**Product: seven-axis force-feedback exoskeleton for the right arm, on a fixed base**

**Who and why**
- Robotics and virtual-reality laboratories. A seated operator wears the arm to steer a remote robot and feels its contact forces.
- Built to order, each for a named laboratory; two a year.

**Performance**

Torque continuous / peak for seconds, and speed:
- Shoulder, forwards and sideways: 36 / 43 N m, 90 degrees/s
- Upper-arm rotation: 11 / 17 N m; elbow: 11 / 16 N m; both 120 degrees/s
- Forearm rotation: 3 / 4.5 N m; both wrist movements: 2 / 3 N m; all 180 degrees/s
- Carries 1 kg at the hand continuously, besides itself

Travel:
- Arm raised forwards to 90 degrees; elbow 10 to 90
- Upper arm and forearm each rotate through 80
- Wrist flexes 40 each way and moves 40 in all sideways
- Sideways raise: as far as the layout allows; state the limit

Sensing:
- Angle and torque at every joint; angles known at power-on without moving

**Fit**
- Shoulder to elbow 290 to 310 mm, elbow to wrist 265 to 285 mm
- Upper arm up to 95 mm across, hand up to 80 mm

**Interfaces**
- The laboratory's support: a flat bar from behind, 20 mm thick, with four M8 on a 60 mm square and two 6 mm dowels 70 mm apart
- The laboratory's control rack: 24 V, 300 W average; one D38999 shell 19 connector, 66 contacts
- No more than 15 kg on the support

**Safety and surroundings**
- Dry, indoor laboratory
- It drives only while the wearer enables it. Without power the shoulder holds and the wearer can draw the arm out.
- No running nip within reach of fingers; finger gaps to ISO 13854 (25 mm)

**Cost**
- Build cost under 45,000 euros without the rack

**Maker**
- A small mechatronics firm with a toolroom, sheet-metal work, printing and an electronics bench. Regular suppliers cast, mould, weld, cut gears, heat-treat and plate.

## Design

**What the shoulder has to carry**

I set the axes for an upper arm of 290 mm, a forearm of 270 and 104 from wrist to grip, so the straight arm reaches 664. The 1 kg load asks 10 N x 0.664 m = 6.6 N m of the shoulder. With the arm's own weight I estimate 27 N m for the forward raise. Of the 36 N m continuous, 9 remain for feedback, or 14 N at the hand. Weight is the main enemy, so the structure is aluminium; the same shapes in steel would weigh nearly three times as much.

**Three axes through one shoulder**

The wearer's shoulder turns about one point. If the machine's axes miss it, the sleeves creep along the arm as it moves. So all three axes cross there. The first runs across the body through a fixed post, 238 mm outboard, which keeps the first motor off the moving arm. The second runs fore and aft in a yoke. The third runs along the upper arm.

A yoke with only a rear arm would be lighter. But a 10 x 30 mm bar with 130 mm free twists 1.6 degrees under 43 N m (43,000 x 130 / (0.263 x 30 x 10³ x 26,000)), which is 18 mm at the hand. I use two arms. The rear one also takes the second drive. With both shoulder drives at their peak and half the hanging weight, its root sees about 105 N m, and 105,000 / 1,500 mm³ is 70 MPa, a quarter of the yield of 6061-T6.

The price is sideways travel. The yoke closes on the outside of the arm, and I estimate that the elbow drive would reach it at 51 degrees, so travel ends at 40, to leave room for a finger. It starts at 20, because further in the upper ring gear nears the ribs.

The flange sits 68 mm behind the first axis, clear of the raised forearm.

**Rolling round a limb**

No shaft can run where the arm is. An open C-shaped track would admit the arm from the side, but needs its own rollers and rails. A closed ring takes bought thin-section bearings, and the wearer reaches in through it. The upper pair has a bore of 120.65 mm; its hub leaves 114 and the padded bars below leave 110. The forearm hub leaves 96. The wrist frame is narrowest, at 92 across the hand.

Each ring gear is screwed into its shell and houses both bearings, back to back against a rib. Hub, motor and pinion travel round it.

**Seven drives**

Strain-wave gears would remove backlash, but seven sets are dear, and the two joints round the limb would still need a ring stage. Cable drives from the base would have to cross up to six other joints. I take 24 V DC motors with planetary gearheads and one spur stage each:

- Both shoulder axes: 15 N m x 45/18 = 37.5 N m, at 106 degrees/s
- Upper-arm rotation: 2 x 102/17 = 12 N m, at 125
- Elbow: 6.5 x 30/17 = 11.5 N m, at 122
- Forearm rotation: 0.6 x 90/17 = 3.2 N m, at 227
- Wrist, sideways and flexing: 1.05 x 59/28 and 1.05 x 107/50, both 2.2 N m, at 185 and 182

At the shoulder's peak the teeth carry 43 / 0.03375 = 1,270 N. That is no load for a gearhead's shaft, so the shoulder and elbow pinions run in two bearings of their own and the motor rides in the pinion. Contact stress is 475 x √(1,270 / (15 x 27) x 3.5/2.5), about 1,000 MPa, and 1,100 at the elbow. Those gears are case-hardened 16MnCr5. The ring gears see under 600 and stay in 42CrMo4. Roll and wrist pinions sit directly on their gearheads, and the free end of each roll pinion runs in a bearing in its hood.

**Feeling the torque**

Seven bought torque sensors would take a large share of the cost aim. Instead a foil bridge sits on a part that already carries each drive's reaction: a torque arm at shoulder and elbow, a pair of blades beside each roll motor, and a neck in each wrist motor's plate. These parts must flex, so torque arms and roll brackets are 7075-T6.

For angles, each hinge has a magnet on its axis, except wrist flexion, where it sits on the pinion. Each roll ring turns a 29-tooth wheel with a magnet. The upper wheel makes 96 x 102/29 = 338 degrees from stop to stop, less than a turn, so its reading is never ambiguous.

**Elbow, wrist and length**

The elbow shell hangs between a plate on the body's side and a bracket outside, which stands astride the motor. The inner bearing alone locates it sideways. At the wrist a frame pivots on the back and palm of the forearm, and the grip's rods pivot on that frame. The flexion motor lies back along the forearm on the little finger's side, clear of the palm.

Telescoping tubes at both places would be neat, but the upper arm needs room for the elbow motor. There I use two curved bars with slots, giving 284 to 304 mm on eight screws and up to 315 on four. The forearm has one sleeve in another, for 262 to 290 with two rows of threads.

**Making two a year**

Castings would need patterns and then the same boring. I mill the brackets from block or plate and turn shells and sleeves from tube, then cut their windows. Inside corners get a cutter's radius, and the rear arm's two bearing seats are bored in one set-up, since they set a gear centre. Three kinds of small cover are printed in PA12.

**Cables and stopping**

No joint turns more than 137 degrees between stops, so slack loops replace slip rings. One loom runs from the rack's connector through three break-outs, with bends of at least 3.5 cable diameters.

A three-position switch in the grip enables the drives. Power-off brakes hold 0.1 x 156 x 2.5 = 39 N m at each shoulder axis: above the continuous rating. Friction in the gears adds to that, so whether they slip before the gearhead suffers is to be tested. The other five joints have no brake. Urethane-cushioned stops sit one degree beyond each range.

**Assembly and service**

Gauges are bonded and calibrated first. The post and first axis follow, then the yoke round the shoulder shell, the upper roll cartridge with bars and sleeve, the elbow, the forearm with its own cartridge, the wrist, the grip, and last the wrist's flexion drive. Each roll pinion's hood goes on from above, after its drive, since its bearing overhangs the ring gear; it centres itself on the pinion before its screws are tightened. The loom's break-outs go on with their links. Every motor and sensor board has its own plug. The shoulder motors slide out of their pinions without opening a gear case. The elbow motor is boxed in between bracket and sleeve, so cover, wheel and bracket come off first.

**Check against the brief**

- Continuous torque: to be tested. Shoulder and elbow have 4 % in hand, which mesh friction can use up. If it does, the shoulder needs a smaller pinion and the elbow a stronger gearhead.
- Peak torque: to be tested. It asks up to 1.4 times the gearheads' continuous rating, which their makers have to allow for seconds. The upper roll pinion then presses with 236 N, which would overload a gearhead's shaft that is good for 200. With the bearing in the hood, 20.8 mm from the gearhead's face and 7.3 beyond the middle of the teeth, the shaft takes 236 x 7.3/20.8 = 83 N if it can tilt in the gearhead. Held stiffly at the face, it takes at most 236 x (1 - 13.5² x (3 x 20.8 - 13.5)/(2 x 20.8³)) = 119 N, still under 200. The wrist's sideways pinion puts 3 / 0.0236 / cos 20° = 135 N on a shaft good for 140, at a distance that its maker has to confirm.
- Speed: by the gearheads' ratings 182 degrees/s of 180 at the wrist and 122 of 120 at the elbow. Not shown yet: the voltage lost in leads and amplifiers has to be worked out.
- 1 kg at the hand: by estimate 27 of 36 N m at the shoulder, but 10 of 11 at the elbow. With the forearm level that leaves 1 N m / 0.374 m, under 3 N at the hand, for continuous feedback. To be tested.
- Travel: met. Forwards 110, elbow 3 to 90, rotations 94 and 90, wrist 45 each way and 45 sideways. The sideways raise is only 20 to 40 degrees, the layout's main weakness. The first cable loop may rub on the shoulder bracket near 80 degrees forwards; it has to be led clear before release.
- Fit: met, 284 to 315 and 262 to 290 mm; 110 mm at the upper arm and 92 at the hand. Very short or long arms do not fit.
- Mass: I budget 12 kg; adding up the pieces gives nearer 13.5. With 1 kg at the hand the support carries 14.5 of 15, too close for an estimate: the cables have to be counted in, and the arm weighed.
- Power: 181 W at the joints if all run at rated torque and speed; 300 W allows 60 % efficiency. To be tested.
- Support and connector: met, with M8 holes on a 60 mm square, dowel holes 70 apart, and shell 19 with 66 contacts.
- Surroundings: dry indoor air suits the anodised and blackened parts.
- Angle at power-on: met. Torque sensing: to be tested. Backlash of 0.1 mm at a shoulder mesh alone is 2 mm at the hand.
- Enabling: the switch is in the grip, but the rack has to cut the drives; to be tested with it.
- Power loss: the shoulder holds, 39 N m of brake against 27 of weight, but the elbow has no brake and the forearm sinks. The rack lays 10 ohm across the elbow and upper-arm motors, which slows it to about 45 degrees a second. Whether the wearer can turn the dead gearheads and draw the arm out is open; their back-driving torque has to be worked out. To be tested with a wearer.
- Running nips: missed. The gear meshes are covered, but the free teeth of the ring gears, the elbow wheel and both wrist wheels are bare and run in under the covers' edges. A rim on each hub must cover the ring gear's free teeth, and the other covers must span their wheels' whole swing; the room at the ribs and beside the grip's rods has to be checked. To be tested with a finger probe.
- ISO 13854: missed. In front of the bent elbow, upper sleeve and elbow shell would close to 8 mm at 100 degrees, so the elbow stops at 90, all that the brief asks. That leaves 21 mm, and 18 with the stop's cushion flat, so loose cloth must stay out. For 25 mm the sleeve's front would have to end 87 mm above the elbow's axis. But the bars inside it reach down to 73, and its lower screws sit at 92, so bars, slots and screws have to be laid out anew. Under the sleeve's side legs, where the elbow's screws leave nothing to cut, soft foam must fill the gap; how far a finger can still be pressed into it has to be tried. The yoke reaches 240 mm out from the second axis, so a sideways stop 2 degrees short of contact would leave elbow drive and yoke about 240 x 2 x π/180 = 8 mm apart. 25 mm take 6 degrees, and the stop's cushion, 3 mm thick and 48 from the axis, can give 3.6 more. So the stop stands 10 degrees short, and with its cushion flat 240 x 6.4 x π/180 = 27 mm stay open. At 20 degrees toward the thumb, the wrist's pivot block rises to 62 sin 20° + 15.5 cos 20° = 36 mm, and the outer sleeve ends at 46: about 12 mm stay open, less on a short forearm. Both sleeves must be cut back there. The raised forearm's gap to the post has to be worked out. The model that follows still lacks the new sleeve front, this cut, the foam and the gear covers, and all of them hold up its release.
- Cost: not costed; parts and hours have to be priced against the 45,000 euros. Gauged reaction parts, catalogue gearmotors and bought ring bearings serve it.

design.py (build123d, millimetres) builds the pieces and their assembly, and ends with product, the parts list, where each made piece names the folder of its shop programs. Its other words: bodies: what moves as one, the first standing still; joins: how the copies of a body hold; joints: a tree, each at 0 in the pose drawn; couples: gears, screws, belts and cables; cables: drawn only; order: each copy with the way it comes from, and how far; show: about six seconds of the product at work; stands: false if it is held, hung or bolted down; mounted: what a wall, door or bench holds; yearly: how many are made in a year; spec: the ratings, loads, sizes and flows of such a product; drives: what moves each axis; tools: tool points with their payload; tolerances: datums, sizes and fits that matter, by piece. Part 1 of 4:

FILE: design.py
"""Seven-axis force-feedback exoskeleton for the right arm, hung from a fixed post."""
import math
from functools import cache
from typing import NamedTuple

from build123d import *


# ---------------------------------------------------------------- axes
# In each link's frame the limb runs along -z, +x is the front and -y the operator's right.
SHOULDER_HEIGHT = 555.4  # above the tip of the clamp handle
UPPER_ARM, FOREARM, HAND = 290, 270, 104
FLEXION, ABDUCTION, ARM_ROLL, ELBOW, FOREARM_ROLL, DEVIATION, WRIST = (
    "shoulder flexion", "shoulder abduction", "upper arm roll", "elbow", "forearm roll", "wrist deviation", "wrist flexion")
POSE = {FLEXION: 1, ABDUCTION: 30, ARM_ROLL: 8, ELBOW: 56, FOREARM_ROLL: -6, DEVIATION: -6, WRIST: 30}
RANGE = {FLEXION: (-25, 110), ABDUCTION: (20, 40), ARM_ROLL: (-26, 68), ELBOW: (3, 90),
         FOREARM_ROLL: (-10, 80), DEVIATION: (-25, 20), WRIST: (-45, 45)}  # from the hanging arm, palm inward
# The inner stop of the abduction keeps the upper ring gear off the ribs; the outer one leaves a finger 25 mm between elbow drive and yoke. The outer stops of the two rolls keep the raised forearm and its sensor box off the post.
OVERRUN = 1  # degrees from the end of a range to its stop

X, Y, Z = Vector(1, 0, 0), Vector(0, 1, 0), Vector(0, 0, 1)


def facing(at, way, along=None):
    """A place whose z points that way."""
    return Location(Plane(origin=at, z_dir=way, x_dir=along))


def polar(radius, angle):
    return radius * math.cos(math.radians(angle)), radius * math.sin(math.radians(angle))


def radial(radius, angles, *heights):
    """Places on a cylinder about z that face outward."""
    return [facing((*polar(radius, a), z), (*polar(1, a), 0), Z) for z in heights for a in angles]


def circle_of(diameter, count, z=0, first=45):
    return [Pos(*polar(diameter / 2, first + 360 * k / count), z) for k in range(count)]


class Screws(NamedTuple):
    """A set of like screws; each spot is the seat of a head, its z out of the work."""
    head: str
    m: float
    length: float
    spots: list

    def at(self, place):
        return self._replace(spots=[place * spot for spot in self.spots])


class Dowels(NamedTuple):
    """A set of like dowels; each spot lies in the joint's face, its z out of the piece that they are pressed into."""
    d: float
    length: float
    proud: float
    spots: list

    @property
    def tight(self):
        return self.d - TIGHT

    @property
    def slip(self):
        return self.d + LOOSE

    def at(self, place):
        return self._replace(spots=[place * spot for spot in self.spots])


class Stop(NamedTuple):
    """A dowel in a urethane sleeve, which runs in an arc groove."""
    pin: float
    length: float
    sleeve: float
    long: float


class Bearing(NamedTuple):
    code: str
    bore: float
    outside: float
    width: float

    @property
    def seat(self):
        """The housing's bore, N7."""
        return self.outside - (0.01 if self.outside < 20 else 0.02)


class Motor(NamedTuple):
    """A gearmotor; (diameter, length) of its sections, from the gearhead to the encoder."""
    name: str
    sections: tuple
    head: float  # side of the right-angle head, 0 if straight
    pilot: tuple
    thread: float
    circle: float
    shaft: float
    seat: float  # from the face to the shaft's shoulder
    reach: float  # and to its end
    plug: float  # bearing of the plug about the encoder
    release: tuple = ()  # bearing and length of the lever that frees its brake


class TorqueArm(NamedTuple):
    """Keeps a gearmotor that rides in its pinion from turning. It tapers to a slim neck, and bends with the pinion's torque alone."""
    motor: Motor
    thick: float
    lift: float  # the foot's pad
    head: float  # half the side of the motor's seat
    root: float  # half the taper's root
    neck: tuple  # from, to, half its height
    foot: tuple  # end, half its width
    motor_screw: float

    @property
    def screws(self):
        return motor_screws(self.motor, self.motor_screw, self.thick)

    @property
    def gauge(self):
        """On the taper's flank."""
        start, end = Vector(self.head, self.root, self.thick / 2), Vector(self.neck[0], self.neck[2], self.thick / 2)
        along = (end - start).normalized()
        return facing(start + along * GAUGE_OUT, Z.cross(along), along)


class Gear(NamedTuple):
    module: float
    teeth: int
    face: float
    bore: float = 0
    hub: float = 0  # behind the teeth; it lengthens the key
    nose: float = 0  # ahead of them

    @property
    def pitch(self):
        return self.module * self.teeth / 2

    @property
    def tip(self):
        return self.pitch + self.module


class Roll(NamedTuple):
    """A roll joint round the limb; the angles place its parts on the hub, from the front."""
    joint: str
    level: float  # the shell's rim, along the limb
    gear: Gear
    bearing: Bearing
    spigot: float
    rim: float
    clear: float
    thread: float
    shell_screws: tuple
    dog: float
    motor: float
    sensor: float


# ---------------------------------------------------------------- standard sizes
CAP, BUTTON, GRUB = "Cap screw", "Button screw", "Set screw"
STANDARD = {CAP: "ISO4762", BUTTON: "ISO7380", GRUB: "ISO4026"}
PITCH = {2: 0.4, 2.5: 0.45, 3: 0.5, 4: 0.7, 5: 0.8, 6: 1}
CLEARANCE = {2: 2.4, 2.5: 2.9, 3: 3.4, 4: 4.5, 5: 5.5, 6: 6.6}
COUNTERBORE = {2: 4.3, 2.5: 5, 3: 6, 4: 7.5, 5: 9, 6: 11}
CAP_HEAD = {2: 3.8, 2.5: 4.5, 3: 5.5, 4: 7, 5: 8.5, 6: 10}
BUTTON_HEAD = {2.5: 4.7, 3: 5.7, 4: 7.6, 5: 9.5, 6: 10.5}
HEX_KEY = {2: 1.5, 2.5: 2, 3: 2.5, 4: 3, 5: 4, 6: 5}
KEYWAY = {6: (2, 1), 8: (3, 1.4), 12: (4, 1.8), 20: (6, 2.8)}  # keys to DIN 6885: shaft -> width, depth in the hub
END_WASHER, END_SCREW = {2.5: (8, 0.8), 3: (12, 2)}, {2.5: 6, 3: 10}
SQUARE_NUT, WASHER, LARGE_WASHER = (7, 2.2), (9, 0.8), (9, 0.8)  # DIN 562 M4, ISO 7089 M4, ISO 7093 M3
CIRCLIP_GROOVE, CIRCLIP_SLOT, CIRCLIP_EDGE = 11.5, 1.1, 1.2  # circlip DIN 471 12 x 1
LEAD_IN, PLAY, WIDE_PLAY, PRESS, BACKLASH = 0.4, 0.04, 0.14, 0.04, 0.05  # the wide play is for spigots over 100
TIGHT, LOOSE = 0.02, 0.03  # a dowel's hole is reamed this much under, and the one that slips over it this much over
B6004, B6001, B6805, B686 = Bearing("6004", 20, 42, 12), Bearing("6001", 12, 28, 8), Bearing("6805", 25, 37, 7), Bearing("686", 6, 13, 5)
B6804, B6802, B688 = Bearing("6804", 20, 32, 7), Bearing("6802", 15, 24, 5), Bearing("688", 8, 16, 5)
FLOAT, SLIP = 0.5, 0.02  # end float of an axle in its loose bearing, and play of the wrist's journals
MAGNET_D, MAGNET_T, MAGNET_SEAT, MAGNET_GRIP = 6, 2.5, 6.1, 5.9  # glued into each axle, pressed into the sensor wheels
SHOULDER_STOP, ELBOW_STOP, WRIST_STOP, TRACK_PLAY = Stop(10, 20, 16, 9), Stop(8, 18, 11, 8), Stop(4, 10, 6, 4), 0.5
PAD_D, PAD_T = 5, 4  # urethane pads of the roll joints
GAUGE, GAUGE_OUT = (7, 5, 2), 11  # foil bridge under its silicone coat, which also anchors its lead; its place along a torque arm
BOARD_W, BOARD_BACK, BOARD_FRONT, BOARD_T, BOARD_LIFT = 22, -10, 21, 1.6, 3  # the angle sensor lies on the axis
LID_TOP, LID_WALL, LID_GAP, LID_BOSS = 8, 1.2, 0.5, 4.6  # the board's cover
BOARD_HOLES = [(-8, 17), (8, 17)]
BOARD_SCREWS = Screws(CAP, 2, 12, [Pos(x, y, LID_TOP) for x, y in BOARD_HOLES])
BUS_PLUG, GAUGE_PLUG = (0, 11), (0, -6)
LID_WINDOWS = {BUS_PLUG: (11.3, 6.5), GAUGE_PLUG: (10, 6.5)}  # JST GH sockets of five and of four ways
TRUNK_D, CABLE_D, HEAVY_D, LEAD_D, BUS_D, GAUGE_D = 11, 8, 6, 4, 3, 1.5
SPLITTER, SPLITTER_EAR = (30, 24, 18), (44, 8, 4)
# The screws of splitters and clips are as long as the wall under them allows; they bear on nylon, and are tightened to 0.3 N m.
SPLITTER_SCREWS, LONG_SPLITTER_SCREWS = (Screws(BUTTON, 3, length, [Pos(x, 0, SPLITTER_EAR[2]) for x in (-18.5, 18.5)]) for length in (6, 10))
CLIPS, CLIP_T, CLIP_W, CLIP_TAB = {TRUNK_D: "Trunk clip", CABLE_D: "Cable clip", BUS_D: "Lead clip", GAUGE_D: "Gauge lead clip"}, 1.5, 10, 5.5
SHORT_CLIP_SCREW, CLIP_SCREW, LONG_CLIP_SCREW = (Screws(BUTTON, 3, length, [Pos(0, 0, 2 * CLIP_T)]) for length in (5, 6, 8))

# ---------------------------------------------------------------- drives
# The pinions of shoulder and elbow run in two bearings of their own; their gearmotors ride in them, each held by a torque arm.
SHOULDER_MOTOR = Motor("Shoulder motor", ((42, 70), (40, 71), (34, 33)), 0, (28, 2.5), 4, 35, 12, 4, 36, 0, (90, 22))
ARM_MOTOR = Motor("Upper arm motor", ((30, 40), (29.5, 52), (24, 10)), 0, (16, 2), 3, 23, 8, 3, 17.5, 90)
ELBOW_MOTOR = Motor("Elbow motor", ((29, 33), (28.5, 47), (24, 8)), 30, (16, 2), 3, 23, 8, 3, 26, 60)
FOREARM_MOTOR = Motor("Forearm motor", ((30, 33), (25, 44), (24, 10)), 0, (16, 2), 3, 23, 8, 3, 17.5, -45)
WRIST_MOTOR = Motor("Wrist motor", ((25.5, 28), (24, 32), (22, 8)), 26, (14, 1.5), 2.5, 20, 6, 3, 12.5, 0)
SHOULDER_ARM = TorqueArm(SHOULDER_MOTOR, 7, 1, 18, 6.5, (54, 64, 2), (78, 13), 10)
ELBOW_ARM = TorqueArm(ELBOW_MOTOR, 5, 0.5, 12.5, 5.5, (37, 45, 1.75), (57, 11), 8)
SHOULDER_WHEEL, SHOULDER_PINION = Gear(1.5, 45, 15, 20), Gear(1.5, 18, 16, 12, 9.5, 7.3)
ELBOW_WHEEL, ELBOW_PINION = Gear(1.5, 30, 8, 6), Gear(1.5, 17, 9, 8, 5.5, 5.3)
ARM_PINION, SENSOR_WHEEL = Gear(1.5, 17, 9, 8, 6, 5.3), Gear(1.5, 29, 5)
WRIST_WHEEL, WRIST_PINION = Gear(0.8, 59, 4, 10), Gear(0.8, 28, 5, 6, 5)  # deviation
WRIST_SECTOR, SECTOR_PINION = Gear(0.8, 107, 4, 6.5), Gear(0.8, 50, 5, 6, 5)  # flexion
SHOULDER_MESH = SHOULDER_WHEEL.pitch + SHOULDER_PINION.pitch
ELBOW_MESH = ELBOW_WHEEL.pitch + ELBOW_PINION.pitch
WRIST_MESH, SECTOR_MESH = WRIST_WHEEL.pitch + WRIST_PINION.pitch, WRIST_SECTOR.pitch + SECTOR_PINION.pitch
WHEEL_SCREWS = Screws(CAP, 5, 20, circle_of(32, 4, SHOULDER_WHEEL.face - 5))
WHEEL_HOLE, WHEEL_HOLES = 9, circle_of(47, 8, SHOULDER_WHEEL.face, 22.5)
KEY_LONG, ARM_HUB, WRIST_HUB, PINION_COLLAR = 14, 14, 11, 2.5  # the collar stands this much over its journal, on the diameter
# A shoulder drive's case, from the outer face of its plate on the pinion's axis; the wheel lies toward -x.
CASE_T, CASE_GAP, CASE_WALL, CASE_LOBE, CASE_CIRCLE, CASE_FLOOR, CASE_WELL = 10, 1, 3, 28, 22.5, 4, 52
WHEEL_LEVEL, SHROUD_TOP, CAP_LEVEL, CAP_TOP, HEAD_SUNK = 13, 24.5, 29, 39.5, 0.2
CASE_AXLE, PINION_ROOM = Pos(-SHOULDER_MESH, 0), 35
CASE_SCREWS = Screws(CAP, 4, 35, [facing((*polar(CASE_CIRCLE, a), 4 + HEAD_SUNK), -Z) for a in (-70, 70)])
CASE_DOWELS = Dowels(4, 10, 5, [Pos(*polar(CASE_CIRCLE, a)) for a in (-25, 25)])
SHROUD_SCREWS = Screws(CAP, 4, 16, [CASE_AXLE * facing((*polar(r, a), 4 + HEAD_SUNK), -Z) for r, a in ((42, -75), (46, 42))])
CASE_BOARD = CASE_AXLE * facing((0, 0, 0), -Z, -Y)
SHOULDER_FACE = Rot(0, 0, 19) * Pos(0, 0, -SHOULDER_ARM.thick - SHOULDER_ARM.lift)
SHOULDER_FOOT = Screws(CAP, 4, 16, [facing((72, y, 0), -Z) for y in (-8, 8)])


def motor_screws(motor, length, plate):
    """Sunk flush in the gear side of a plate of that thickness."""
    return Screws(CAP, motor.thread, length, circle_of(motor.circle, 4, plate - motor.thread - HEAD_SUNK))


# ---------------------------------------------------------------- post and first axis
POST, POST_IN, POST_TOP, POST_BORE, POST_SOLID = 50, -238, 86, 38, 62  # hollow over that level
POST_OUT, POST_MID, POST_LIP, POST_EDGE = POST_IN - POST, POST_IN - POST / 2, 2, 1
FLANGE, FLANGE_T, FLANGE_BOLTS, FLANGE_AT = 84, 12, 60, (-68, POST_OUT)  # four M8 on a 60 square and two 6 mm dowels, behind the forearm's sweep
FLANGE_SCREWS = Screws(CAP, 6, 20, [Pos(x, POST_MID + y, POST_TOP + FLANGE_T - 6.5) for x in (-18.5, 18.5) for y in (-18.5, 18.5)])
POST_SCREW, POST_HOLE = Screws(BUTTON, 3, 4, [facing((POST / 2, -273, 52), X)]), facing((POST / 2, -255, 77), X)
POST_PIN = Dowels(3, 12, 9, [facing((POST / 2, -246, -6), X)])
PLATE_T, PLATE_END, PLATE_LOW, PLATE_TOP = 6, -88, 22, 64
PLATE_SCREWS = Screws(CAP, 4, 10, [facing((x, POST_OUT - PLATE_T + 4 + HEAD_SUNK, z), -Y) for x in (-19.5, 19.5) for z in (-19.5, 19.5)])
PLATE_EYE, EYE_D, EYE_HOLES = facing((-63, POST_OUT - PLATE_T, 42), -Y, X), 26, 31
EYE_SCREWS = Screws(BUTTON, 3, 10, circle_of(EYE_HOLES * math.sqrt(2), 4)).at(PLATE_EYE)
# MIL-DTL-38999 series III wall receptacle, shell 19, behind a panel of 3.2 at most
SOCKET_D, SOCKET_LONG, SOCKET_FLANGE, SOCKET_FLANGE_T, SOCKET_HOLES, PANEL_HOLE = 31.75, 20.9, 36.5, 2.5, 29.36, 33
SOCKET_NECK, SOCKET_BACK, SOCKET_DROP = (28, 12), (23, 26), 20  # its right-angle backshell: neck, width and length of the bend, outlet under the axis; no contacts
SOCKET_X, PANEL_T, PANEL_FOOT, PANEL_HALF = -84, 3, 4, 20
SOCKET = facing((SOCKET_X, POST_OUT + PANEL_FOOT + PANEL_HALF, PLATE_EYE.position.Z), -X, Z)
SOCKET_SCREWS = Screws(BUTTON, 3, 6, [Rot(180, 0, 0) * p for p in circle_of(SOCKET_HOLES * math.sqrt(2), 4, SOCKET_FLANGE_T)])
CROSS_OUT, CROSS_T, CROSS_LOW, CROSS_TOP, CROSS_BULGE = POST_IN + 2, 12, -12, 39, 27
CROSS_IN, CROSS_FOOT = CROSS_OUT + CROSS_T, CROSS_OUT + 30
CROSS_WINDOW, CROSS_HOLE = (45, 27, 38, 12), (42, -4.5, 6)  # x, z, length, height; x, z, diameter
SHAFT = facing((0, CROSS_IN, 0), -Y, Z)
SHAFT_FLANGE, SHAFT_FLANGE_T, SHAFT_PILOT, SHAFT_THREAD, SHAFT_PITCH, SHAFT_RELIEF = 52, 6, 25, 16, 1.5, 13.6
SHAFT_SCREWS = Screws(CAP, 5, 16, [Rot(180, 0, 0) * p for p in circle_of(40, 6, SHAFT_FLANGE_T, 30)])
SHAFT_SEAT = CROSS_IN - POST_IN + POST_LIP
LONG_SPACER, SHORT_SPACER, SPACER_D = POST - POST_LIP - 2 * B6004.width, PLATE_T + 1.5, 26
SHAFT_WHEEL = CROSS_IN - POST_OUT + SHORT_SPACER
SHAFT_STEP = SHAFT_WHEEL + SHOULDER_WHEEL.face - 0.5
SHAFT_END = SHAFT_WHEEL + WHEEL_LEVEL + SHOULDER_WHEEL.face
SHAFT_KEY = SHAFT_STEP - KEY_LONG / 2
FLEXION_STOP, STOP_EAR = (45, 100), 11  # radius and bearing of the pin in the cross plate
FLEXION_BEARING, CASE_OUT = 190, CROSS_IN - SHAFT_END  # of the pinion about the axis, from +x
FLEXION_DRIVE = Pos(0, CASE_OUT, 0) * facing((0, 0, 0), Y, X) * Rot(0, 0, -FLEXION_BEARING) * Pos(SHOULDER_MESH, 0)
BRACKET_T, BRACKET_LOW, BRACKET_TOP, BRACKET_BACK, BRACKET_EAR = 8, -36, 30, -75, 19
BRACKET_LEDGE = (-41, -251, -18)  # x, y and top of the ledge that ends the flexion
BRACKET_LEVELS = (-19.5, 25)
BRACKET_SCREWS = Screws(CAP, 5, 16, [facing((-POST / 2 - BRACKET_T, POST_MID + y, z), -X) for y in (-8, 7) for z in BRACKET_LEVELS])
BRACKET_DOWELS = Dowels(4, 10, 5, [facing((-POST / 2, POST_MID - 0.5, z), X) for z in BRACKET_LEVELS])

# ---------------------------------------------------------------- yoke and shoulder shell
SHELL_D, SHELL_WALL, SHELL_FLAT, SHELL_BORE, SHELL_BAND, LUG_R = 144, 4, 69, 120, 14, 22
SHELL_FLANK = (46, -20)  # half width at the band; level where the flank leaves the lug
PIVOT_COLLAR, PIVOT_PILOT, SHELL_SPOTS = 1, 8, (62, 73)  # spot faces at the front and the rear
YOKE_LUG_R, YOKE_LUG_T, LUG_LEDGE = 28, B6001.width + 2, 3
FRONT_IN, FRONT_T = SHELL_FLAT + PIVOT_COLLAR + YOKE_LUG_T, 8
REAR_OUT = -SHELL_FLAT - SHOULDER_WHEEL.face - WHEEL_LEVEL
REAR_IN = REAR_OUT + CASE_T
ARM_LOW, ARM_TOP = 22, 52
ARM_HOLES = (CROSS_OUT + 7, CROSS_FOOT - 7)
FRONT_SCREWS = Screws(BUTTON, 6, 20, [facing((FRONT_IN + FRONT_T, y, z), X) for y in ARM_HOLES for z in (-5, 14)])
REAR_SCREWS = Screws(BUTTON, 6, 20, [facing((REAR_OUT, y, z), -X) for y in ARM_HOLES for z in (-5, 22)])
FRONT_DOWELS, REAR_DOWELS = (Dowels(6, 16, 5, [facing((x, sum(ARM_HOLES) / 2, z), way) for z in (4.5, 33)]) for x, way in ((FRONT_IN, X), (REAR_IN, -X)))
ARM_MID = (ARM_LOW + ARM_TOP) / 2
LUG_SCREWS = Screws(CAP, 5, 16, [facing((FRONT_IN + FRONT_T, y, ARM_MID), X) for y in (-12, 12)])
LUG_DOWEL = Dowels(4, 10, 4, [facing((FRONT_IN, 0, ARM_MID), X)])
ARM_TOP_SCREWS = Screws(CAP, 3, 6, [Pos(FRONT_IN + FRONT_T / 2, y, ARM_TOP) for y in (-100, -80)])
ARM_STUD = Screws(GRUB, 5, 30, [facing((FRONT_IN + FRONT_T / 2, YOKE_LUG_R + 24, ARM_MID), Y)])
ABDUCTION_BEARING = 150  # of the pinion about the axis, from +y
ABDUCTION_DRIVE = facing((REAR_OUT, 0, 0), X, Y) * Rot(0, 0, ABDUCTION_BEARING) * Pos(SHOULDER_MESH, 0)
ABDUCTION_WHEEL = facing((-SHELL_FLAT, 0, 0), -X, Z)
ABDUCTION_STOP, STOP_RIM, SHELL_THICK = 48, 4.5, -55  # radius of the pin in the shell, the wall round its groove, and the end of the shell's thick wall
YOKE_SPLITTER = facing((REAR_OUT, -170, ARM_MID), -X, Y)
SHELL_SCREWS = Screws(BUTTON, 3, 4, radial(SHELL_D / 2, (-11, 11), -50, -60))
SHELL_DOT = radial(SHELL_D / 2, (-30,), -95)
SHELL_CLIP = radial(SHELL_D / 2, (-168,), -94)[0]

# ---------------------------------------------------------------- roll joints; heights from the shell's rim
UPPER = Roll(ARM_ROLL, -112, Gear(1.5, 102, 7), Bearing("upper", 120.65, 133.35, 6.35), 139, 146, 114, 120,
             (-150, -90, -30, 30, 90, 150), -48, -123, -75)
FORE = Roll(FOREARM_ROLL, -100, Gear(1.5, 90, 7), Bearing("forearm", 101.6, 114.3, 6.35), 120, 128, 96, 101,
            (-162, -90, -18, 54, 126), 140, 68, -3)
RING_TOP, RING_LOW, RING_RIB, RING_SCREW = 12, -11, 3, 7  # the rib parts the two bearings
HUB_TOP, HUB_END, HUB_LIP, HUB_POCKET, HUB_PITCH = -12, -25, 2, 10, 1
NUT_T, NUT_WALL, NUT_SLOT = 7, 4, (5, 2)
DOG_W, DOG_T, DOG_SUNK, DOG_TOP, DOG_SCREW = 8, 5, 2, -7.5, -19.5
FOOT_T, FOOT_IN, FOOT_HALF = 4, -16, 17  # x from the ring's pitch circle
FOOT_SCREWS = Screws(CAP, 3, 10, [facing((-12, y, HUB_END - FOOT_T), -Z) for y in (-12, 12)])
FOOT_DOWELS = Dowels(3, 8, 3.5, [facing((-11.5, y, HUB_END), -Z) for y in (-5, 5)])  # they set the meshes' centres
ROLL_FACE, ROLL_PLATE, ROLL_HALF = -17, 5.5, 19
ROLL_MOTOR = Pos(ARM_PINION.pitch, 0, ROLL_FACE)
BLADE_T, BLADE_ROOT, BLADE_END, BLADE_TOP, BLADE_POST, TONGUE, BLADE_R = 2.5, 0.5, 23, -18, -3, 12.5, 3.2  # the roll motor's seat sways on two blades
ROLL_MOTOR_SCREWS = motor_screws(ARM_MOTOR, 8, ROLL_PLATE)
HOOD_IN, HOOD_LOW, HOOD_TOP, HOOD_ROOF, HOOD_GAP = 2.5, ROLL_FACE + ROLL_PLATE, 8.5, 7.2, 1  # the roof holds the bearing of the pinion's free end
HOOD_SCREWS = Screws(CAP, 3, 25, [Pos(27, y, HOOD_TOP - 3 - HEAD_SUNK) for y in (-13.5, 13.5)])
BOX_IN, BOX_HALF, BOX_TOP, BOX_ROOF, BOX_ROOM = 3, 28, 3, 2.5, 24
BOX_OUT = SENSOR_WHEEL.pitch + BOX_ROOM + 3
BOX_SCREWS = Screws(CAP, 3, 10, [facing((BOX_OUT - 6, y, HUB_END - FOOT_T), -Z) for y in (-22, 22)])
BOX_PLUG = Screws(BUTTON, 3, 3, [facing((BOX_OUT, 0, -3), X)])  # closes the grease hole
SENSOR_JOURNALS, SENSOR_PLAYS = (6, 9), (0.1, 0.2)  # the magnet swells the lower journal by 0.08
ROLL_BOARD = facing((SENSOR_WHEEL.pitch, 0, HUB_END - FOOT_T), -Z, Y)

# ---------------------------------------------------------------- upper arm
BAR_D, BAR_T, BAR_HALF, BAR_END = 124, 5, 39, -217
BAR_TOP = UPPER.level + HUB_END + HUB_POCKET
SIGHT_SLOT, BAR_SLOTS, BAR_SLOT = (0, 5, -159, 36), (-25, 25), (5, -178, 74)  # bearings; width, level, length
NUT_WAY, NUT_FLOOR = (SQUARE_NUT[0] + 0.3, -196, 68), BAR_D / 2 - 2.6  # inside each length slot; it keeps the nuts from turning, and off the arm
BAR_STOPS = Screws(BUTTON, 4, 6, radial(BAR_D / 2 + WASHER[1], BAR_SLOTS, -170.5))  # on the front bar; the sleeve meets them before the elbow motor meets the hub
BAR_SCREWS = Screws(BUTTON, 3, 16, radial(UPPER.rim / 2, (-30, -8, 8, 30), UPPER.level + HUB_END + HUB_POCKET / 2))
SLEEVE_D, SLEEVE_TOP, SLEEVE_STEP, SLEEVE_END, SLEEVE_BORE, SLEEVE_FLAT = 130, -181, -223.5, -257, 112, 60.5  # the bars' bore ends above the flats
SLEEVE_SCOOP = (23, 46, -234)  # half width at the end and at the scoop's floor, and its level
SLEEVE_SCREWS = Screws(BUTTON, 4, 8, radial(SLEEVE_D / 2, BAR_SLOTS, -187, -198))  # they slide in the slots for an upper arm of 284 to 304; the upper row alone goes on to 315
MOON, MOON_BEARING = (26, 12), -48
SLEEVE_WINDOW = radial(SLEEVE_D / 2, (MOON_BEARING,), -205)[0]
SLEEVE_HOLE, SLEEVE_VENTS = radial(SLEEVE_D / 2, (-62,), -238), radial(SLEEVE_D / 2, (MOON_BEARING,), -213, -219, -225)
SLEEVE_PAIR = Screws(BUTTON, 3, 3, radial(SLEEVE_D / 2, (-74, -67), -198))
MOTOR_FLAT = 63.5  # under the elbow motor
ARM_SPLITTER = radial(SLEEVE_D / 2, (180,), -205)[0]
SLEEVE_CLIPS = [spot * Rot(0, 0, 180) for spot in radial(SLEEVE_D / 2, (-138, 138), -223)]

# ---------------------------------------------------------------- elbow; places from the elbow's centre
ELBOW_D, ELBOW_FLAT, ELBOW_BORE, ELBOW_BAND, ELBOW_BACK = 126, 59.5, 100, 13, 33
ELBOW_FLANK, ELBOW_WAIST, ELBOW_SPOTS, ELBOW_THICK = (48, -40), 7, (70, 88), -42  # the front edge falls back from the lug by the waist's angle
ELBOW_STOP_R, ELBOW_FAN = 30, 41  # of the pin in the shell, and of the plate round its groove
ELBOW_DOTS = [facing((x, -ELBOW_D / 2, z), -Y) for x in (-4, 4) for z in (-68, -76)]
SIDE_HALF, SIDE_TOP, SIDE_LOW = 25, 64, UPPER_ARM + SLEEVE_END
SIDE_X = 19.75
SIDE_HOLES = [(x, z) for x in (-SIDE_X, SIDE_X) for z in (40, 58)]
CHEEK_DOWELS, INNER_DOWELS = (Dowels(4, 10, 5, [facing((x, side * SLEEVE_FLAT, 49), -side * Y) for x in (-SIDE_X, SIDE_X)]) for side in (-1, 1))
CHEEK_IN, CHEEK_T, CHEEK_R, CHEEK_POCKET, CHEEK_SUNK, LEG_IN = -97, B6805.width + 1, 21.5, 2, 1.5, 15.5
CHEEK_OUT = CHEEK_IN - CHEEK_T
CHEEK_SCREWS = Screws(CAP, 4, 50, [facing((x, CHEEK_OUT + CHEEK_SUNK, z), -Y) for x, z in SIDE_HOLES])
INNER_OUT = SLEEVE_FLAT + YOKE_LUG_T
INNER_SCREWS = Screws(BUTTON, 4, 16, [facing((x, INNER_OUT, z), Y) for x, z in SIDE_HOLES])
ELBOW_SEAT = facing((0, CHEEK_OUT, ELBOW_MESH), -Y, Z)  # the pinion's axis in the cheek's outer face
ELBOW_FACE = facing((0, CHEEK_IN - CHEEK_POCKET + ELBOW_ARM.lift + ELBOW_ARM.thick, ELBOW_MESH), -Y, Z)
ELBOW_FOOT = Screws(CAP, 3, 8, [ELBOW_SEAT * Pos(52, y, -3 - HEAD_SUNK) for y in (-7, 7)])
ELBOW_BOARD = facing((0, INNER_OUT, 0), Y, -X)
ELBOW_CLIP = facing((0, INNER_OUT, 40), Y, Z)
ELBOW_SHELL_CLIP = radial(ELBOW_D / 2, (150,), -54)[0]  # it leads the cable round the shell, so that its loop rolls clear of the ring gear
AXLE = facing((0, -ELBOW_FLAT, 0), -Y, X)
AXLE_D, AXLE_PILOT, AXLE_SEAT = 28, 5, -CHEEK_IN - ELBOW_FLAT - FLOAT  # the inner bearing alone locates the elbow
AXLE_END = -CHEEK_OUT - ELBOW_FLAT + 1
AXLE_SCREWS = Screws(CAP, 4, 60, circle_of(16, 3, AXLE_END + ELBOW_WHEEL.face - 4, -25))
AXLE_DOWEL = Dowels(4, 10, 4, [Pos(*polar(8, 35))])  # one at each end
COVER_HALF, COVER_ROOM, COVER_H = 16, 10, 16
COVER_STEPS = ((18, 9), (35, 0))  # from the pinion's axis: where the cover steps down, and to what height
COVER_SCREWS = Screws(CAP, 4, 10, [ELBOW_SEAT * Pos(24, y, COVER_STEPS[0][1] - 4 - HEAD_SUNK) for y in (-7, 7)])
COVER_DOWELS = Dowels(3, 8, 4, [ELBOW_SEAT * Pos(16, y) for y in (-11, 11)])
GUIDE_D, GUIDE_THREAD, GUIDE_IN, GUIDE_R = 5, 8, 6, 8
GUIDE_FEEDS, GUIDE_BENDS = (11, 6, 32), (35, 26)
GUIDE = facing((-CHEEK_R + GUIDE_IN, CHEEK_IN - CHEEK_T / 2, 25), Y, -X)
GUIDE_TAP = Screws(GRUB, GUIDE_D, GUIDE_IN, [GUIDE * facing((GUIDE_IN, 0, 0), X)])

# ---------------------------------------------------------------- forearm
OUTER_D, OUTER_BORE, OUTER_END = 124, 119, -224
OUTER_TOP = FORE.level + HUB_TOP - HUB_LIP
OUTER_SCREW_LEVEL = FORE.level + DOG_SCREW
OUTER_SCREWS = Screws(BUTTON, 3, 8, radial(OUTER_D / 2, (-60, -100, -140, 180, 100), OUTER_SCREW_LEVEL))
FORE_SPLITTER = radial(OUTER_D / 2, (122,), -140)[0]
FORE_CLIP = radial(OUTER_D / 2, (127,), -197)[0] * Rot(0, 0, 90)
TUBE_D, TUBE_TOP, TUBE_END, TUBE_FLAT = OUTER_BORE - WIDE_PLAY, -145, -220, 56
TUBE_BORES = ((109, -200), (104, TUBE_END))  # bore, down to
SLIDES, SLIDE = (-135, -45, 45), (4.5, -177, 24)  # length slots: width, level, length
SLIDE_SCREWS, SLIDE_SPARE = (Screws(CAP, 4, 8, radial(OUTER_D / 2 + WASHER[1], SLIDES, level)) for level in (-186, -167))
OUTER_STUD = Screws(BUTTON, 3, 3, radial(OUTER_D / 2 + LARGE_WASHER[1], (-123,), -218))
LINER_T, LINER_LONG = 3, 34
# Cut-outs of the sleeves: bearing, across from and to, along from and to.
FRONT_CUT, MOTOR_CUT = (0, -47, 47, -134, OUTER_TOP + 10), (90, -46, -2, -134, OUTER_TOP + 10)
FRONT_WINDOW, SMALL_WINDOW, SHORT_SLOT = (0, -30, 30, -204, -182), (-90, -17, 5, -143, -126), (-90, -6.5, -1.5, -180, -165)
BACK_CUT, PALM_CUT, ULNAR_CUT = (-90, -28, 28, OUTER_END - 10, -187), (90, -25, 25, OUTER_END - 10, -195), (180, -46, 39, OUTER_END - 10, -186)
GUARD_CUT, CUT_R = (90, 15, 47, OUTER_END - 10, -216), 4.5  # room for the sector guard at the shortest setting
OUTER_DOTS = radial(OUTER_D / 2, (-102, -90, -66, -48), -145) + radial(OUTER_D / 2, (-117, -111, -80, -74), -163) + radial(OUTER_D / 2, (-18, -11), -156)

# ---------------------------------------------------------------- wrist; places from the wrist's centre
FRAME_X, FRAME_Y, FRAME_HALF, FRAME_WALL, FRAME_CORNER = 52, 48, 18, 6, 10
ROOT_HALF, ROOT_LOW, ROOT_TOP, ROOT_T = 23, FOREARM + TUBE_END, 66, 5
ROOT_EAR, EAR_R = (18, 38), 5
ROOT_STUDS = Screws(BUTTON, 4, 6, [facing((side * ROOT_EAR[0], -TUBE_FLAT - ROOT_T - WASHER[1], ROOT_EAR[1]), -Y) for side in (-1, 1)])
ROOT_LEVELS = (54, 62)
TONGUE_HALF, TONGUE_T, TONGUE_OUT, RISER = 10, 6, -FRAME_Y + FRAME_WALL + 1, 41
ROOT_SCREWS = Screws(CAP, 3, 10, [facing((x, -TUBE_FLAT - ROOT_T, z), -Y) for x in (-15, 15) for z in ROOT_LEVELS])
ROOT_DOWELS, PALM_DOWELS = (Dowels(3, 8, 4, [facing((x, side * TUBE_FLAT, ROOT_LEVELS[1]), -side * Y) for x in (-7, 7)]) for side in (-1, 1))
PIVOT_TAP = Screws(CAP, 5, 8, [facing((0, -FRAME_Y + B686.width, 0), -Y)])
# A wrist motor's seat is cut free of its plate but for a neck, which bends with the mesh force; from the motor's face, the wheel toward -x
SEAT_R, SEAT_PAD, SEAT_TOP, SEAT_SLOT, SEAT_RIM, SEAT_RELIEF = 13.5, 1, 7.5, 3.6, 23, 0.5
NECK_HALF, NECK_END, NECK_WINDOW = 3.5, 23.5, 11
NECK_GAUGE = facing((18, -NECK_HALF, (SEAT_PAD + SEAT_TOP - SEAT_RELIEF) / 2), -Y, X)
WRIST_MOTOR_SCREWS = motor_screws(WRIST_MOTOR, 10, SEAT_TOP - SEAT_RELIEF)
WRIST_TEETH = WRIST_MOTOR.seat + WRIST_PINION.hub
WRIST_HALF, PALM_OUT = 14, TUBE_FLAT + SEAT_TOP - SEAT_PAD
PALM_SCREWS = Screws(BUTTON, 3, 10, [facing((x, PALM_OUT, z), Y) for x in (-17, 17) for z in ROOT_LEVELS])  # beside the motor
DEVIATION_FACE = facing((0, PALM_OUT + SEAT_PAD, WRIST_MESH), -Y, Z)
DEVIATION_BOARD = facing((0, PALM_OUT, 0), Y, X)
DEVIATION_WHEEL = facing((0, FRAME_Y, 0), Y, Z)
WHEEL_FOOT, WHEEL_FOOT_R, WHEEL_TEETH, WHEEL_TAIL = 3, 16.5, 13, (-14, 12)  # the sector keeps that many teeth
WRIST_WHEEL_SCREWS = Screws(CAP, 3, 8, [Pos(*polar(11, a), WHEEL_FOOT + WRIST_WHEEL.face - 3 - HEAD_SUNK) for a in (-140, 140)])
GUARD_GAP, GUARD_WALL, GUARD_TOP, GUARD_EAR, GUARD_EDGE = 0.8, 1.5, 15, 4, 20.5
GUARD_SCREWS = Screws(CAP, 2, 8, [Pos(0, y, SEAT_TOP + 4) for y in (-20, 20)])
TAB_X, TAB_PITCH, TAB_W, TAB_T, STOP_W, STOP_T, BAND_T = 20, 12, 8, 1.5, 6, 6, 0.75
TAB_SCREWS = Screws(BUTTON, 3, 12, [Pos(x, 0, TAB_T) for x in (-TAB_PITCH / 2, TAB_PITCH / 2)])
TABS = [facing((x, -FRAME_Y, 0), -Y, Z) for x in (-TAB_X, TAB_X)]
BLOCK_IN, BLOCK_T, BLOCK_R, BLOCK_END, WRIST_STOP_R = FRAME_X + 1, 9, 15.5, 32, 11
BLOCKS = [facing((side * BLOCK_IN, 0, 0), side * X, -Z) for side in (-1, 1)]  # little finger, thumb
ROD_D, ROD_Y, ROD_START, LONG_ROD, SHORT_ROD = 6, 11, 20, 100, 90
ROD_STOP = Screws(BUTTON, 4, 6, [Pos(0, 0, LONG_ROD)])  # keeps the grip on while it is set
WRIST_PIN, WRIST_PIN_COLLAR = 17, 9
CLAMP_HALF, CLAMP_LONG = 19, 16
CLAMP_SCREWS = Screws(GRUB, 3, 5, [facing((0, side * CLAMP_HALF, BLOCK_T / 2), side * Y) for side in (-1, 1)])
GRIP_D, GRIP_END, GRIP_TAPER = 30, 20, 14
GRIP_SCREW = Screws(CAP, 5, 20, [Pos(0, 0, BLOCK_T)])
ENABLE, ENABLE_D, ENABLE_DEEP, ENABLE_CAP = radial(GRIP_D / 2, (0,), -18)[0], 16, 21, (13, 4)  # under the fingers
ENABLE_TAGS, TAG_ROOM = (0.5, 2.8, 4), (13, 5.5)  # its four solder tags, and the room for them behind its seat
ENABLE_SCREW = Screws(GRUB, 3, 5, [facing((0, ENABLE_D / 2 + 5, ENABLE.position.Z), Y)])
LEAD_HOLE, LEAD_BACK, LEAD_BAY = 4, -9, (7, -6.5)  # the switch's lead runs in the grip to a bay in its taper (width, floor)
TIE_AT, TIE_T, TIE_W = 62, 1, 2.5  # and is tied to the short rod
HANDLE_THREAD, HANDLE_RELIEF, HANDLE_STEM, HANDLE = 18, 3.8, (7, 16), (11, 44)
TOMMY_HOLE = radial(HANDLE[0] / 2, (0,), 53)  # to tighten the handle
# The wrist's flexion drive lies under the little finger's side, its motor back along the forearm; only a thin sector reaches up to the pivot block
SECTOR_BEARING, SECTOR_TEETH, SECTOR_HUB, SECTOR_PILOT = -3, 33, 15, (9, 2)  # of the pinion about the axis, from +y
SECTOR_AT = Pos(0, 0, BLOCK_T) * Rot(0, 0, -90 - SECTOR_BEARING)
SECTOR_SCREWS = Screws(BUTTON, 3, 10, [Pos(*polar(11, a), WRIST_SECTOR.face) for a in (-8, 42)])
SIDE_FOOT = BLOCK_IN + BLOCK_T - FRAME_X + WRIST_TEETH + (SECTOR_PINION.face + WRIST_SECTOR.face) / 2  # from the motor's face in to the frame
WRIST_FACE = facing((-FRAME_X - SIDE_FOOT, 0, 0), X, Y) * Rot(0, 0, SECTOR_BEARING) * Pos(SECTOR_MESH, 0)
WRIST_TURN = Rot(0, 0, 72)  # of the motor on its face; its end stays clear of the sleeve as the wrist deviates
SIDE_END, SIDE_HEEL, SIDE_ROOT, SIDE_CORNER, SIDE_SUNK = 32, (-44, 6.5), -13, 10.5, 2.2
HOUSING_IN, HOUSING_ROOF, HOUSING_TOP = -26, 14, 18
SIDE_SCREWS = Screws(CAP, 3, 12, [facing((x, y, HOUSING_ROOF + SIDE_SUNK), -Z) for x, y in ((-39, 14.5), (-30, 2))])
SIDE_DOWELS = Dowels(3, 8, 4, [Pos(x, y, SIDE_FOOT) for x, y in ((-30, 15.5), (-37.5, 6.5))])
HOUSING_SCREWS = Screws(BUTTON, 3, 12, [facing((x, y, SEAT_PAD), -Z) for x, y in ((27.5, -18), (28, 6), (-15.5, 19))])
HOUSING_DOWELS = Dowels(3, 8, 4, [facing((x, y, SEAT_TOP), -Z) for x, y in ((19, 19), (28, -8))])
HOUSING_BOARD = facing((0, 0, HOUSING_TOP), Z, -Y)
HOUSING_CLIP = facing((-22, -17.5, SEAT_PAD), -Z, -X)
SHIELD_GAP, SHIELD_WALL, SHIELD_EAR, SHIELD_SKIRT = 1.5, 1.8, (8, 4), -7  # the motor's cover: ear across and thick; its walls end at the skirt's level beyond the plate
SHIELD_SCREWS = Screws(BUTTON, 3, 10, [WRIST_TURN * facing((x, y, SEAT_PAD - SHIELD_EAR[1]), -Z) for x, y in ((3, 20.5), (24, -20.5))])
MAGNET_HEAD, MAGNET_FLATS, MAGNET_SHANK, MAGNET_NECK, MAGNET_RELIEF = 10, 8, 7, 3, 1.8

# ================================================================ features
UP, DOWN = (Align.CENTER, Align.CENTER, Align.MIN), (Align.CENTER, Align.CENTER, Align.MAX)


def across_x(x):
    """Sketch plane (y, z); extrudes toward +x."""
    return Plane.YZ.offset(x)


def across_y(y):
    """Sketch plane (x, z); extrudes toward -y."""
    return Plane.XZ.offset(-y)


def outline(plane, corners):
    """A sketch through corners (u, v), or (u, v, radius) where rounded."""
    arcs = []
    for before, corner, after in zip(corners[-1:] + corners[:-1], corners, corners[1:] + corners[:1]):
        p, radius = Vector(corner[:2]), sum(corner[2:])
        a, b = (Vector(before[:2]) - p).normalized(), (Vector(after[:2]) - p).normalized()
        half = math.radians(a.get_angle(b)) / 2
        reach = radius / math.tan(half)
        arcs.append((p + a * reach, p + (a + b).normalized() * (radius / math.sin(half) - radius), p + b * reach))
    with BuildSketch(plane) as sketch:
        with BuildLine():
            for (start, middle, end), following in zip(arcs, arcs[1:] + arcs[:1]):
                if start != end:
                    ThreePointArc(start, middle, end)
                if end != following[0]:
                    Line(end, following[0])
        make_face()
    return sketch.sketch


def mirrored(half):
    return half + [(-corner[0], *corner[1:]) for corner in reversed(half)]


def about_x(half):
    return [(x, -y, *radius) for x, y, *radius in half] + half[::-1]


def rectangle(plane, u0, u1, v0, v1, radius=0):
    return outline(plane, [(u0, v0, radius), (u1, v0, radius), (u1, v1, radius), (u0, v1, radius)])


def chamfered(*corners):
    """A turned section as (radius, z) points, from corners (diameter, z), or (diameter, z, chamfer)."""
    points = [Vector(c[0] / 2, c[1]) for c in corners]
    section = []
    for k, (p, corner) in enumerate(zip(points, corners)):
        ends = [p + (q - p).normalized() * corner[2] for q in (points[k - 1], points[(k + 1) % len(points)])] if corner[2:] else [p]
        section += [(round(e.X, 4), round(e.Y, 4)) for e in ends]
    return section


def turn(section, mode=Mode.ADD):
    revolve(outline(Plane.XZ, section), Axis.Z, mode=mode)


def holes(spots, d, depth):
    with Locations(*spots):
        Cylinder(d / 2, depth, align=DOWN, mode=Mode.SUBTRACT)


def seat(spot, d, depth):
    """A fitted bore with its lead-in."""
    with Locations(spot):
        Cylinder(d / 2, depth, align=DOWN, mode=Mode.SUBTRACT)
        Cone(d / 2 - LEAD_IN, d / 2 + LEAD_IN, 2 * LEAD_IN, align=DOWN, mode=Mode.SUBTRACT)


def clear(screws, sunk=0):
    """Clearance holes; sunk: a counterbore's depth, or True for one that hides the head."""
    sunk = screws.m + HEAD_SUNK if sunk is True else sunk
    holes(screws.spots, CLEARANCE[screws.m], screws.length)
    if sunk:
        holes([spot * Pos(0, 0, sunk) for spot in screws.spots], COUNTERBORE[screws.m], sunk)


def pressed(dowels, depth=None):
    holes(dowels.spots, dowels.tight, depth or dowels.length - dowels.proud + 1)


def slipped(dowels, depth=None):
    holes([spot * Rot(180, 0, 0) for spot in dowels.spots], dowels.slip, depth or dowels.proud + 1)


def tap(screws, beyond=None):
    """Threads that run four pitches, or this far, beyond the screws' tips."""
    holes([spot * Pos(0, 0, 1) for spot in screws.spots], screws.m, 1 + screws.length + (beyond or 4 * PITCH[screws.m]))


def bearing_seat(spot, bearing, lip, through):
    seat(spot, bearing.seat, bearing.width)
    holes([spot], lip, through)


def motor_seat(place, motor, screws, through):
    """Pilot bore, shaft hole and sunk screws for a motor on the face at place."""
    face = place * Rot(180, 0, 0)
    seat(face, motor.pilot[0], motor.pilot[1] + 0.5)
    holes([face], motor.shaft + 7, through)
    clear(screws.at(place), sunk=True)


def track_ends(joint, radius, start, sense, ahead):
    """Centres of a groove's ends, for a pin or dog at the bearing start with the joint at 0; it is stopped that far short of them."""
    beyond = OVERRUN + math.degrees(ahead / radius)
    return sorted((start + sense * (RANGE[joint][0] - beyond), start + sense * (RANGE[joint][1] + beyond)))


def pin_track(plane, joint, stop, radius, start, sense=1):
    """The sleeve cushions the stop; once it is flat, the pin bears on the groove's end."""
    return plane, radius, track_ends(joint, radius, start, sense, -TRACK_PLAY / 2), stop.sleeve + TRACK_PLAY, stop.long + TRACK_PLAY


def stop_track(plane, radius, angles, width=PAD_D):
    """The arc that a stop pin or dog runs in."""
    with BuildSketch(plane) as groove:
        with BuildLine():
            arc = CenterArc((0, 0), radius, angles[0], angles[1] - angles[0])
        SlotArc(arc, width)
    return groove.sketch


def stop_groove(plane, radius, angles, width=PAD_D, depth=PAD_T):
    extrude(stop_track(plane, radius, angles, width), amount=depth, dir=-plane.z_dir, mode=Mode.SUBTRACT)


def teeth(gear, z=0):
    """Involute spur teeth of 20 degrees, one of them on +x."""
    alpha = math.radians(20)
    base, root = gear.pitch * math.cos(alpha), gear.pitch - 1.25 * gear.module

    def flank(radius, side, k):
        t = math.acos(min(base / radius, 1))
        half = (math.pi * gear.module / 2 - BACKLASH) / (2 * gear.pitch) + math.tan(alpha) - alpha - (math.tan(t) - t)
        return polar(radius, 360 * k / gear.teeth + side * math.degrees(half))

    start = max(base, root)
    with BuildSketch(Plane.XY.offset(z)) as sketch:
        with BuildLine():
            for k in range(gear.teeth):
                for side in (-1, 1):
                    ThreePointArc(*(flank(r, side, k) for r in (start, (start + gear.tip) / 2, gear.tip)))
                    if start > root:
                        Line(flank(root, side, k), flank(start, side, k))
                RadiusArc(flank(gear.tip, -1, k), flank(gear.tip, 1, k), -gear.tip)
                RadiusArc(flank(root, 1, k), flank(root, -1, k + 1), -root)
        make_face()
    return sketch.sketch


def through_bore(d, z0, z1):
    turn(chamfered((0, z0), (d + 2 * LEAD_IN, z0), (d, z0 + LEAD_IN), (d, z1 - LEAD_IN), (d + 2 * LEAD_IN, z1), (0, z1)), Mode.SUBTRACT)


def keyed_bore(gear):
    (width, depth), end = KEYWAY[gear.bore], gear.face + gear.nose
    through_bore(gear.bore, -gear.hub, end)
    extrude(rectangle(Plane.XY.offset(-gear.hub), 0, gear.bore / 2 + depth, -width / 2, width / 2), amount=gear.hub + end, mode=Mode.SUBTRACT)

def hubbed_pinion(gear, hub):
    with BuildPart() as pinion:
        extrude(teeth(gear), amount=gear.face)
        Cylinder(hub / 2, gear.hub, align=DOWN)
        keyed_bore(gear)
    return pinion.part


def journal_levels(gear, bearing):
    """A pinion's two journals, each from and to."""
    end = gear.face + gear.nose
    return (-gear.hub, bearing.width - gear.hub), (end - bearing.width, end)


def pinion_section(gear, bearing, outside, stock=0):
    """stock: left on the journals and in the bore for grinding."""
    ((start, near), (far, end)), journal, collar = journal_levels(gear, bearing), bearing.bore + stock, bearing.bore + PINION_COLLAR
    bore, lead_in = gear.bore - stock, LEAD_IN + stock / 2
    return chamfered((bore, start, lead_in), (journal, start, lead_in), (journal, near), (collar, near), (collar, 0), (outside, 0), (outside, gear.face),
                     (collar, gear.face), (collar, far), (journal, far), (journal, end, lead_in), (bore, end, lead_in))


def journalled_pinion(gear, bearing):
    with BuildPart() as pinion:
        extrude(teeth(gear), amount=gear.face)
        turn(pinion_section(gear, bearing, 2 * gear.pitch - 2.6 * gear.module))
        keyed_bore(gear)
    return pinion.part


def torque_arm(arm):
    (start, end, neck), (tip, foot) = arm.neck, arm.foot
    half = [(-arm.head, arm.head, 4), (arm.head, arm.head, 3), (arm.head, arm.root, 3.2), (start, neck, 10), (end, neck, 3.2), (end, foot, 2), (tip, foot, 3)]
    extrude(outline(Plane.XY, about_x(half)), amount=arm.thick)
    extrude(rectangle(Plane.XY.offset(arm.thick), end + 2, tip - 1, 1 - foot, foot - 1, 2), amount=arm.lift)
    motor_seat(Location(), arm.motor, arm.screws, arm.thick)


def key_seat(z):
    """Floor of the seat for a DIN 6885 B key on the +x side of a shaft of 20; its round ends lie beyond the key."""
    width = KEYWAY[SHOULDER_WHEEL.bore][0]
    half = (KEY_LONG + width) / 2
    return rectangle(across_x(KEY_FLOOR), -width / 2, width / 2, z - half, z + half, width / 2)


def window(bearing, u0, u1, z0, z1):
    plane = Plane(origin=(0, 0, 0), x_dir=(*polar(1, bearing + 90), 0), z_dir=(*polar(1, bearing), 0))
    return rectangle(plane, u0, u1, z0, z1, min(CUT_R, (u1 - u0) / 2))


def cut_out(cut):
    """Through the near wall of a tube, straight in from the window's bearing."""
    extrude(window(*cut), amount=SHELL_D, mode=Mode.SUBTRACT)


def slot(bearing, width, level, length):
    return bearing, -width / 2, width / 2, level - length / 2, level + length / 2


KEY_FLOOR = SHOULDER_WHEEL.bore / 2 - 3.5

# ================================================================ post and first axis
FLEXION_PIN = facing((polar(*FLEXION_STOP)[0], CROSS_OUT, polar(*FLEXION_STOP)[1]), -Y)
FLEXION_TRACK = pin_track(across_y(POST_IN).reverse(), FLEXION, SHOULDER_STOP, FLEXION_STOP[0], -FLEXION_STOP[1], sense=-1)


def make_post():
    with BuildPart() as post:
        extrude(rectangle(Plane.XY.offset(-POST / 2), -POST / 2, POST / 2, POST_OUT, POST_IN, POST_EDGE), amount=POST / 2 + POST_TOP)
        seat(facing((0, POST_OUT, 0), -Y), B6004.seat, POST - POST_LIP + 0.1)
        holes([facing((0, POST_OUT, 0), -Y)], 36, POST)
        holes([Pos(0, POST_MID, POST_TOP)], POST_BORE, POST_TOP - POST_SOLID)
        holes([POST_HOLE], 5, POST / 2)
        stop_groove(*FLEXION_TRACK)
        pressed(POST_PIN, 3.6)
        slipped(BRACKET_DOWELS)
        tap(BRACKET_SCREWS, beyond=2.5)
        for screws in (FLANGE_SCREWS, PLATE_SCREWS, POST_SCREW):
            tap(screws)
    return post.part


def make_post_flange():
    """Reaches back from the post, out of the raised forearm's way. The support is a flat bar from the rear, 20 thick at most, for the hand passes over it"""
    (x, y), half, side = FLANGE_AT, FLANGE / 2, POST / 2
    with BuildPart() as flange:
        extrude(outline(Plane.XY.offset(POST_TOP), [
            (side, POST_IN, POST_EDGE), (-side, POST_IN, 3), (-side - 10, y + half, 8), (x - half, y + half, 8), (x - half, y - half, 8),
            (x + half, y - half, 8), (x + half, POST_OUT, 8), (side, POST_OUT, POST_EDGE)]), amount=FLANGE_T)
        with BuildSketch(Plane((x, y, POST_TOP))):
            with GridLocations(FLANGE_BOLTS, FLANGE_BOLTS, 2, 2):
                Circle(9 / 2)
            with GridLocations(FLANGE_BOLTS + 10, 0, 2, 1):
                Circle(6 / 2)
        extrude(amount=FLANGE_T, mode=Mode.SUBTRACT)
        clear(FLANGE_SCREWS, sunk=6.5)
    return flange.part


def make_connector_plate():
    """Carries the connector's bracket, and holds the outer bearing in the post."""
    half = POST / 2
    with BuildPart() as plate:
        extrude(outline(across_y(POST_OUT), [
            (half, -half, 2), (half, PLATE_TOP, 6), (PLATE_END, PLATE_TOP, 6), (PLATE_END, PLATE_LOW, 6),
            (-half + 0.5, PLATE_LOW, 4.5), (-half + 0.5, -half, 2)]), amount=PLATE_T)
        holes([facing((0, POST_OUT, 0), Y)], 36, PLATE_T)
        holes([PLATE_EYE], EYE_D, PLATE_T)
        clear(PLATE_SCREWS, sunk=True)
        clear(EYE_SCREWS)
    return plate.part


def make_socket_bracket():
    """Shuts the plate's eye from behind. Its leg is the connector's panel, so that the plug comes from the rear, clear of the arm"""
    (x, _, z), rear = PLATE_EYE.position, SOCKET_X - PANEL_T
    with BuildPart() as bracket:
        extrude(rectangle(across_y(POST_OUT), rear, x + PANEL_HALF, z - PANEL_HALF, z + PANEL_HALF), amount=-PANEL_FOOT)
        extrude(rectangle(across_x(rear), POST_OUT, SOCKET.position.Y + PANEL_HALF, z - PANEL_HALF, z + PANEL_HALF), amount=PANEL_T)
        holes([SOCKET * Pos(0, 0, PANEL_T)], PANEL_HOLE, PANEL_T)
        tap(EYE_SCREWS)
        tap(SOCKET_SCREWS.at(SOCKET))
    return bracket.part


SHAFT_SECTION = chamfered(
    (0, -SHAFT_FLANGE_T), (SHAFT_FLANGE, -SHAFT_FLANGE_T, 0.5), (SHAFT_FLANGE, 0, 0.5), (SHAFT_PILOT - PLAY, 0), (SHAFT_PILOT - PLAY, SHAFT_SEAT, 0.5),
    (B6004.bore, SHAFT_SEAT), (B6004.bore, SHAFT_STEP, 0.5), (SHAFT_RELIEF, SHAFT_STEP), (SHAFT_RELIEF, SHAFT_STEP + 3), (SHAFT_THREAD, SHAFT_STEP + 3),
    (SHAFT_THREAD, SHAFT_END, 1), (MAGNET_SEAT, SHAFT_END), (MAGNET_SEAT, SHAFT_END - MAGNET_T), (0, SHAFT_END - MAGNET_T))


def make_shoulder_shaft():
    with BuildPart() as shaft:
        turn(SHAFT_SECTION)
        extrude(key_seat(SHAFT_KEY), amount=KEY_FLOOR, mode=Mode.SUBTRACT)
        clear(SHAFT_SCREWS)
    return shaft.part


def spacer_section(length):
    bore = B6004.bore + 0.1
    return chamfered((bore, 0, LEAD_IN), (SPACER_D, 0, 0.3), (SPACER_D, length, 0.3), (bore, length, LEAD_IN))


def make_bearing_spacer():
    with BuildPart() as spacer:
        turn(spacer_section(LONG_SPACER))
    return spacer.part


def make_wheel_spacer():
    with BuildPart() as spacer:
        turn(spacer_section(SHORT_SPACER))
    return spacer.part


def make_shoulder_wheel():
    """Keyed on the first axis, screwed to the shell on the second."""
    with BuildPart() as wheel:
        extrude(teeth(SHOULDER_WHEEL), amount=SHOULDER_WHEEL.face)
        keyed_bore(SHOULDER_WHEEL)
        clear(WHEEL_SCREWS, sunk=5)
        holes(WHEEL_HOLES, WHEEL_HOLE, SHOULDER_WHEEL.face)
    return wheel.part


def make_shoulder_pinion():
    return journalled_pinion(SHOULDER_PINION, B6804)


def make_shoulder_torque_arm():
    with BuildPart() as arm:
        torque_arm(SHOULDER_ARM)
        clear(SHOULDER_FOOT)
    return arm.part


def cap_seat(drive):
    """The pinion's second bearing, and the case's screws."""
    bearing_seat(drive * facing((0, 0, CAP_LEVEL), -Z), B6804, B6804.outside - 4, B6804.width + 1)
    tap(CASE_SCREWS.at(drive))


def case_room(level):
    """Round both gears."""
    with BuildSketch(Plane.XY.offset(level)) as room:
        Circle(PINION_ROOM / 2)
        with Locations(CASE_AXLE):
            Circle(SHOULDER_WHEEL.tip + CASE_GAP)
        fillet(room.vertices().filter_by(lambda v: abs(v.Y) > 1), 2)
    return room.sketch


def case_outline(level, *more):
    """Round both gears, and whatever more is given; its inside corners suit the cutter."""
    with BuildSketch() as case:
        Circle(CASE_LOBE)
        with Locations(CASE_AXLE):
            Circle(SHOULDER_WHEEL.tip + CASE_GAP + CASE_WALL)
        for shape in more:
            add(shape)
        offset(amount=5)
        offset(amount=-5)
    return Pos(0, 0, level) * case.sketch
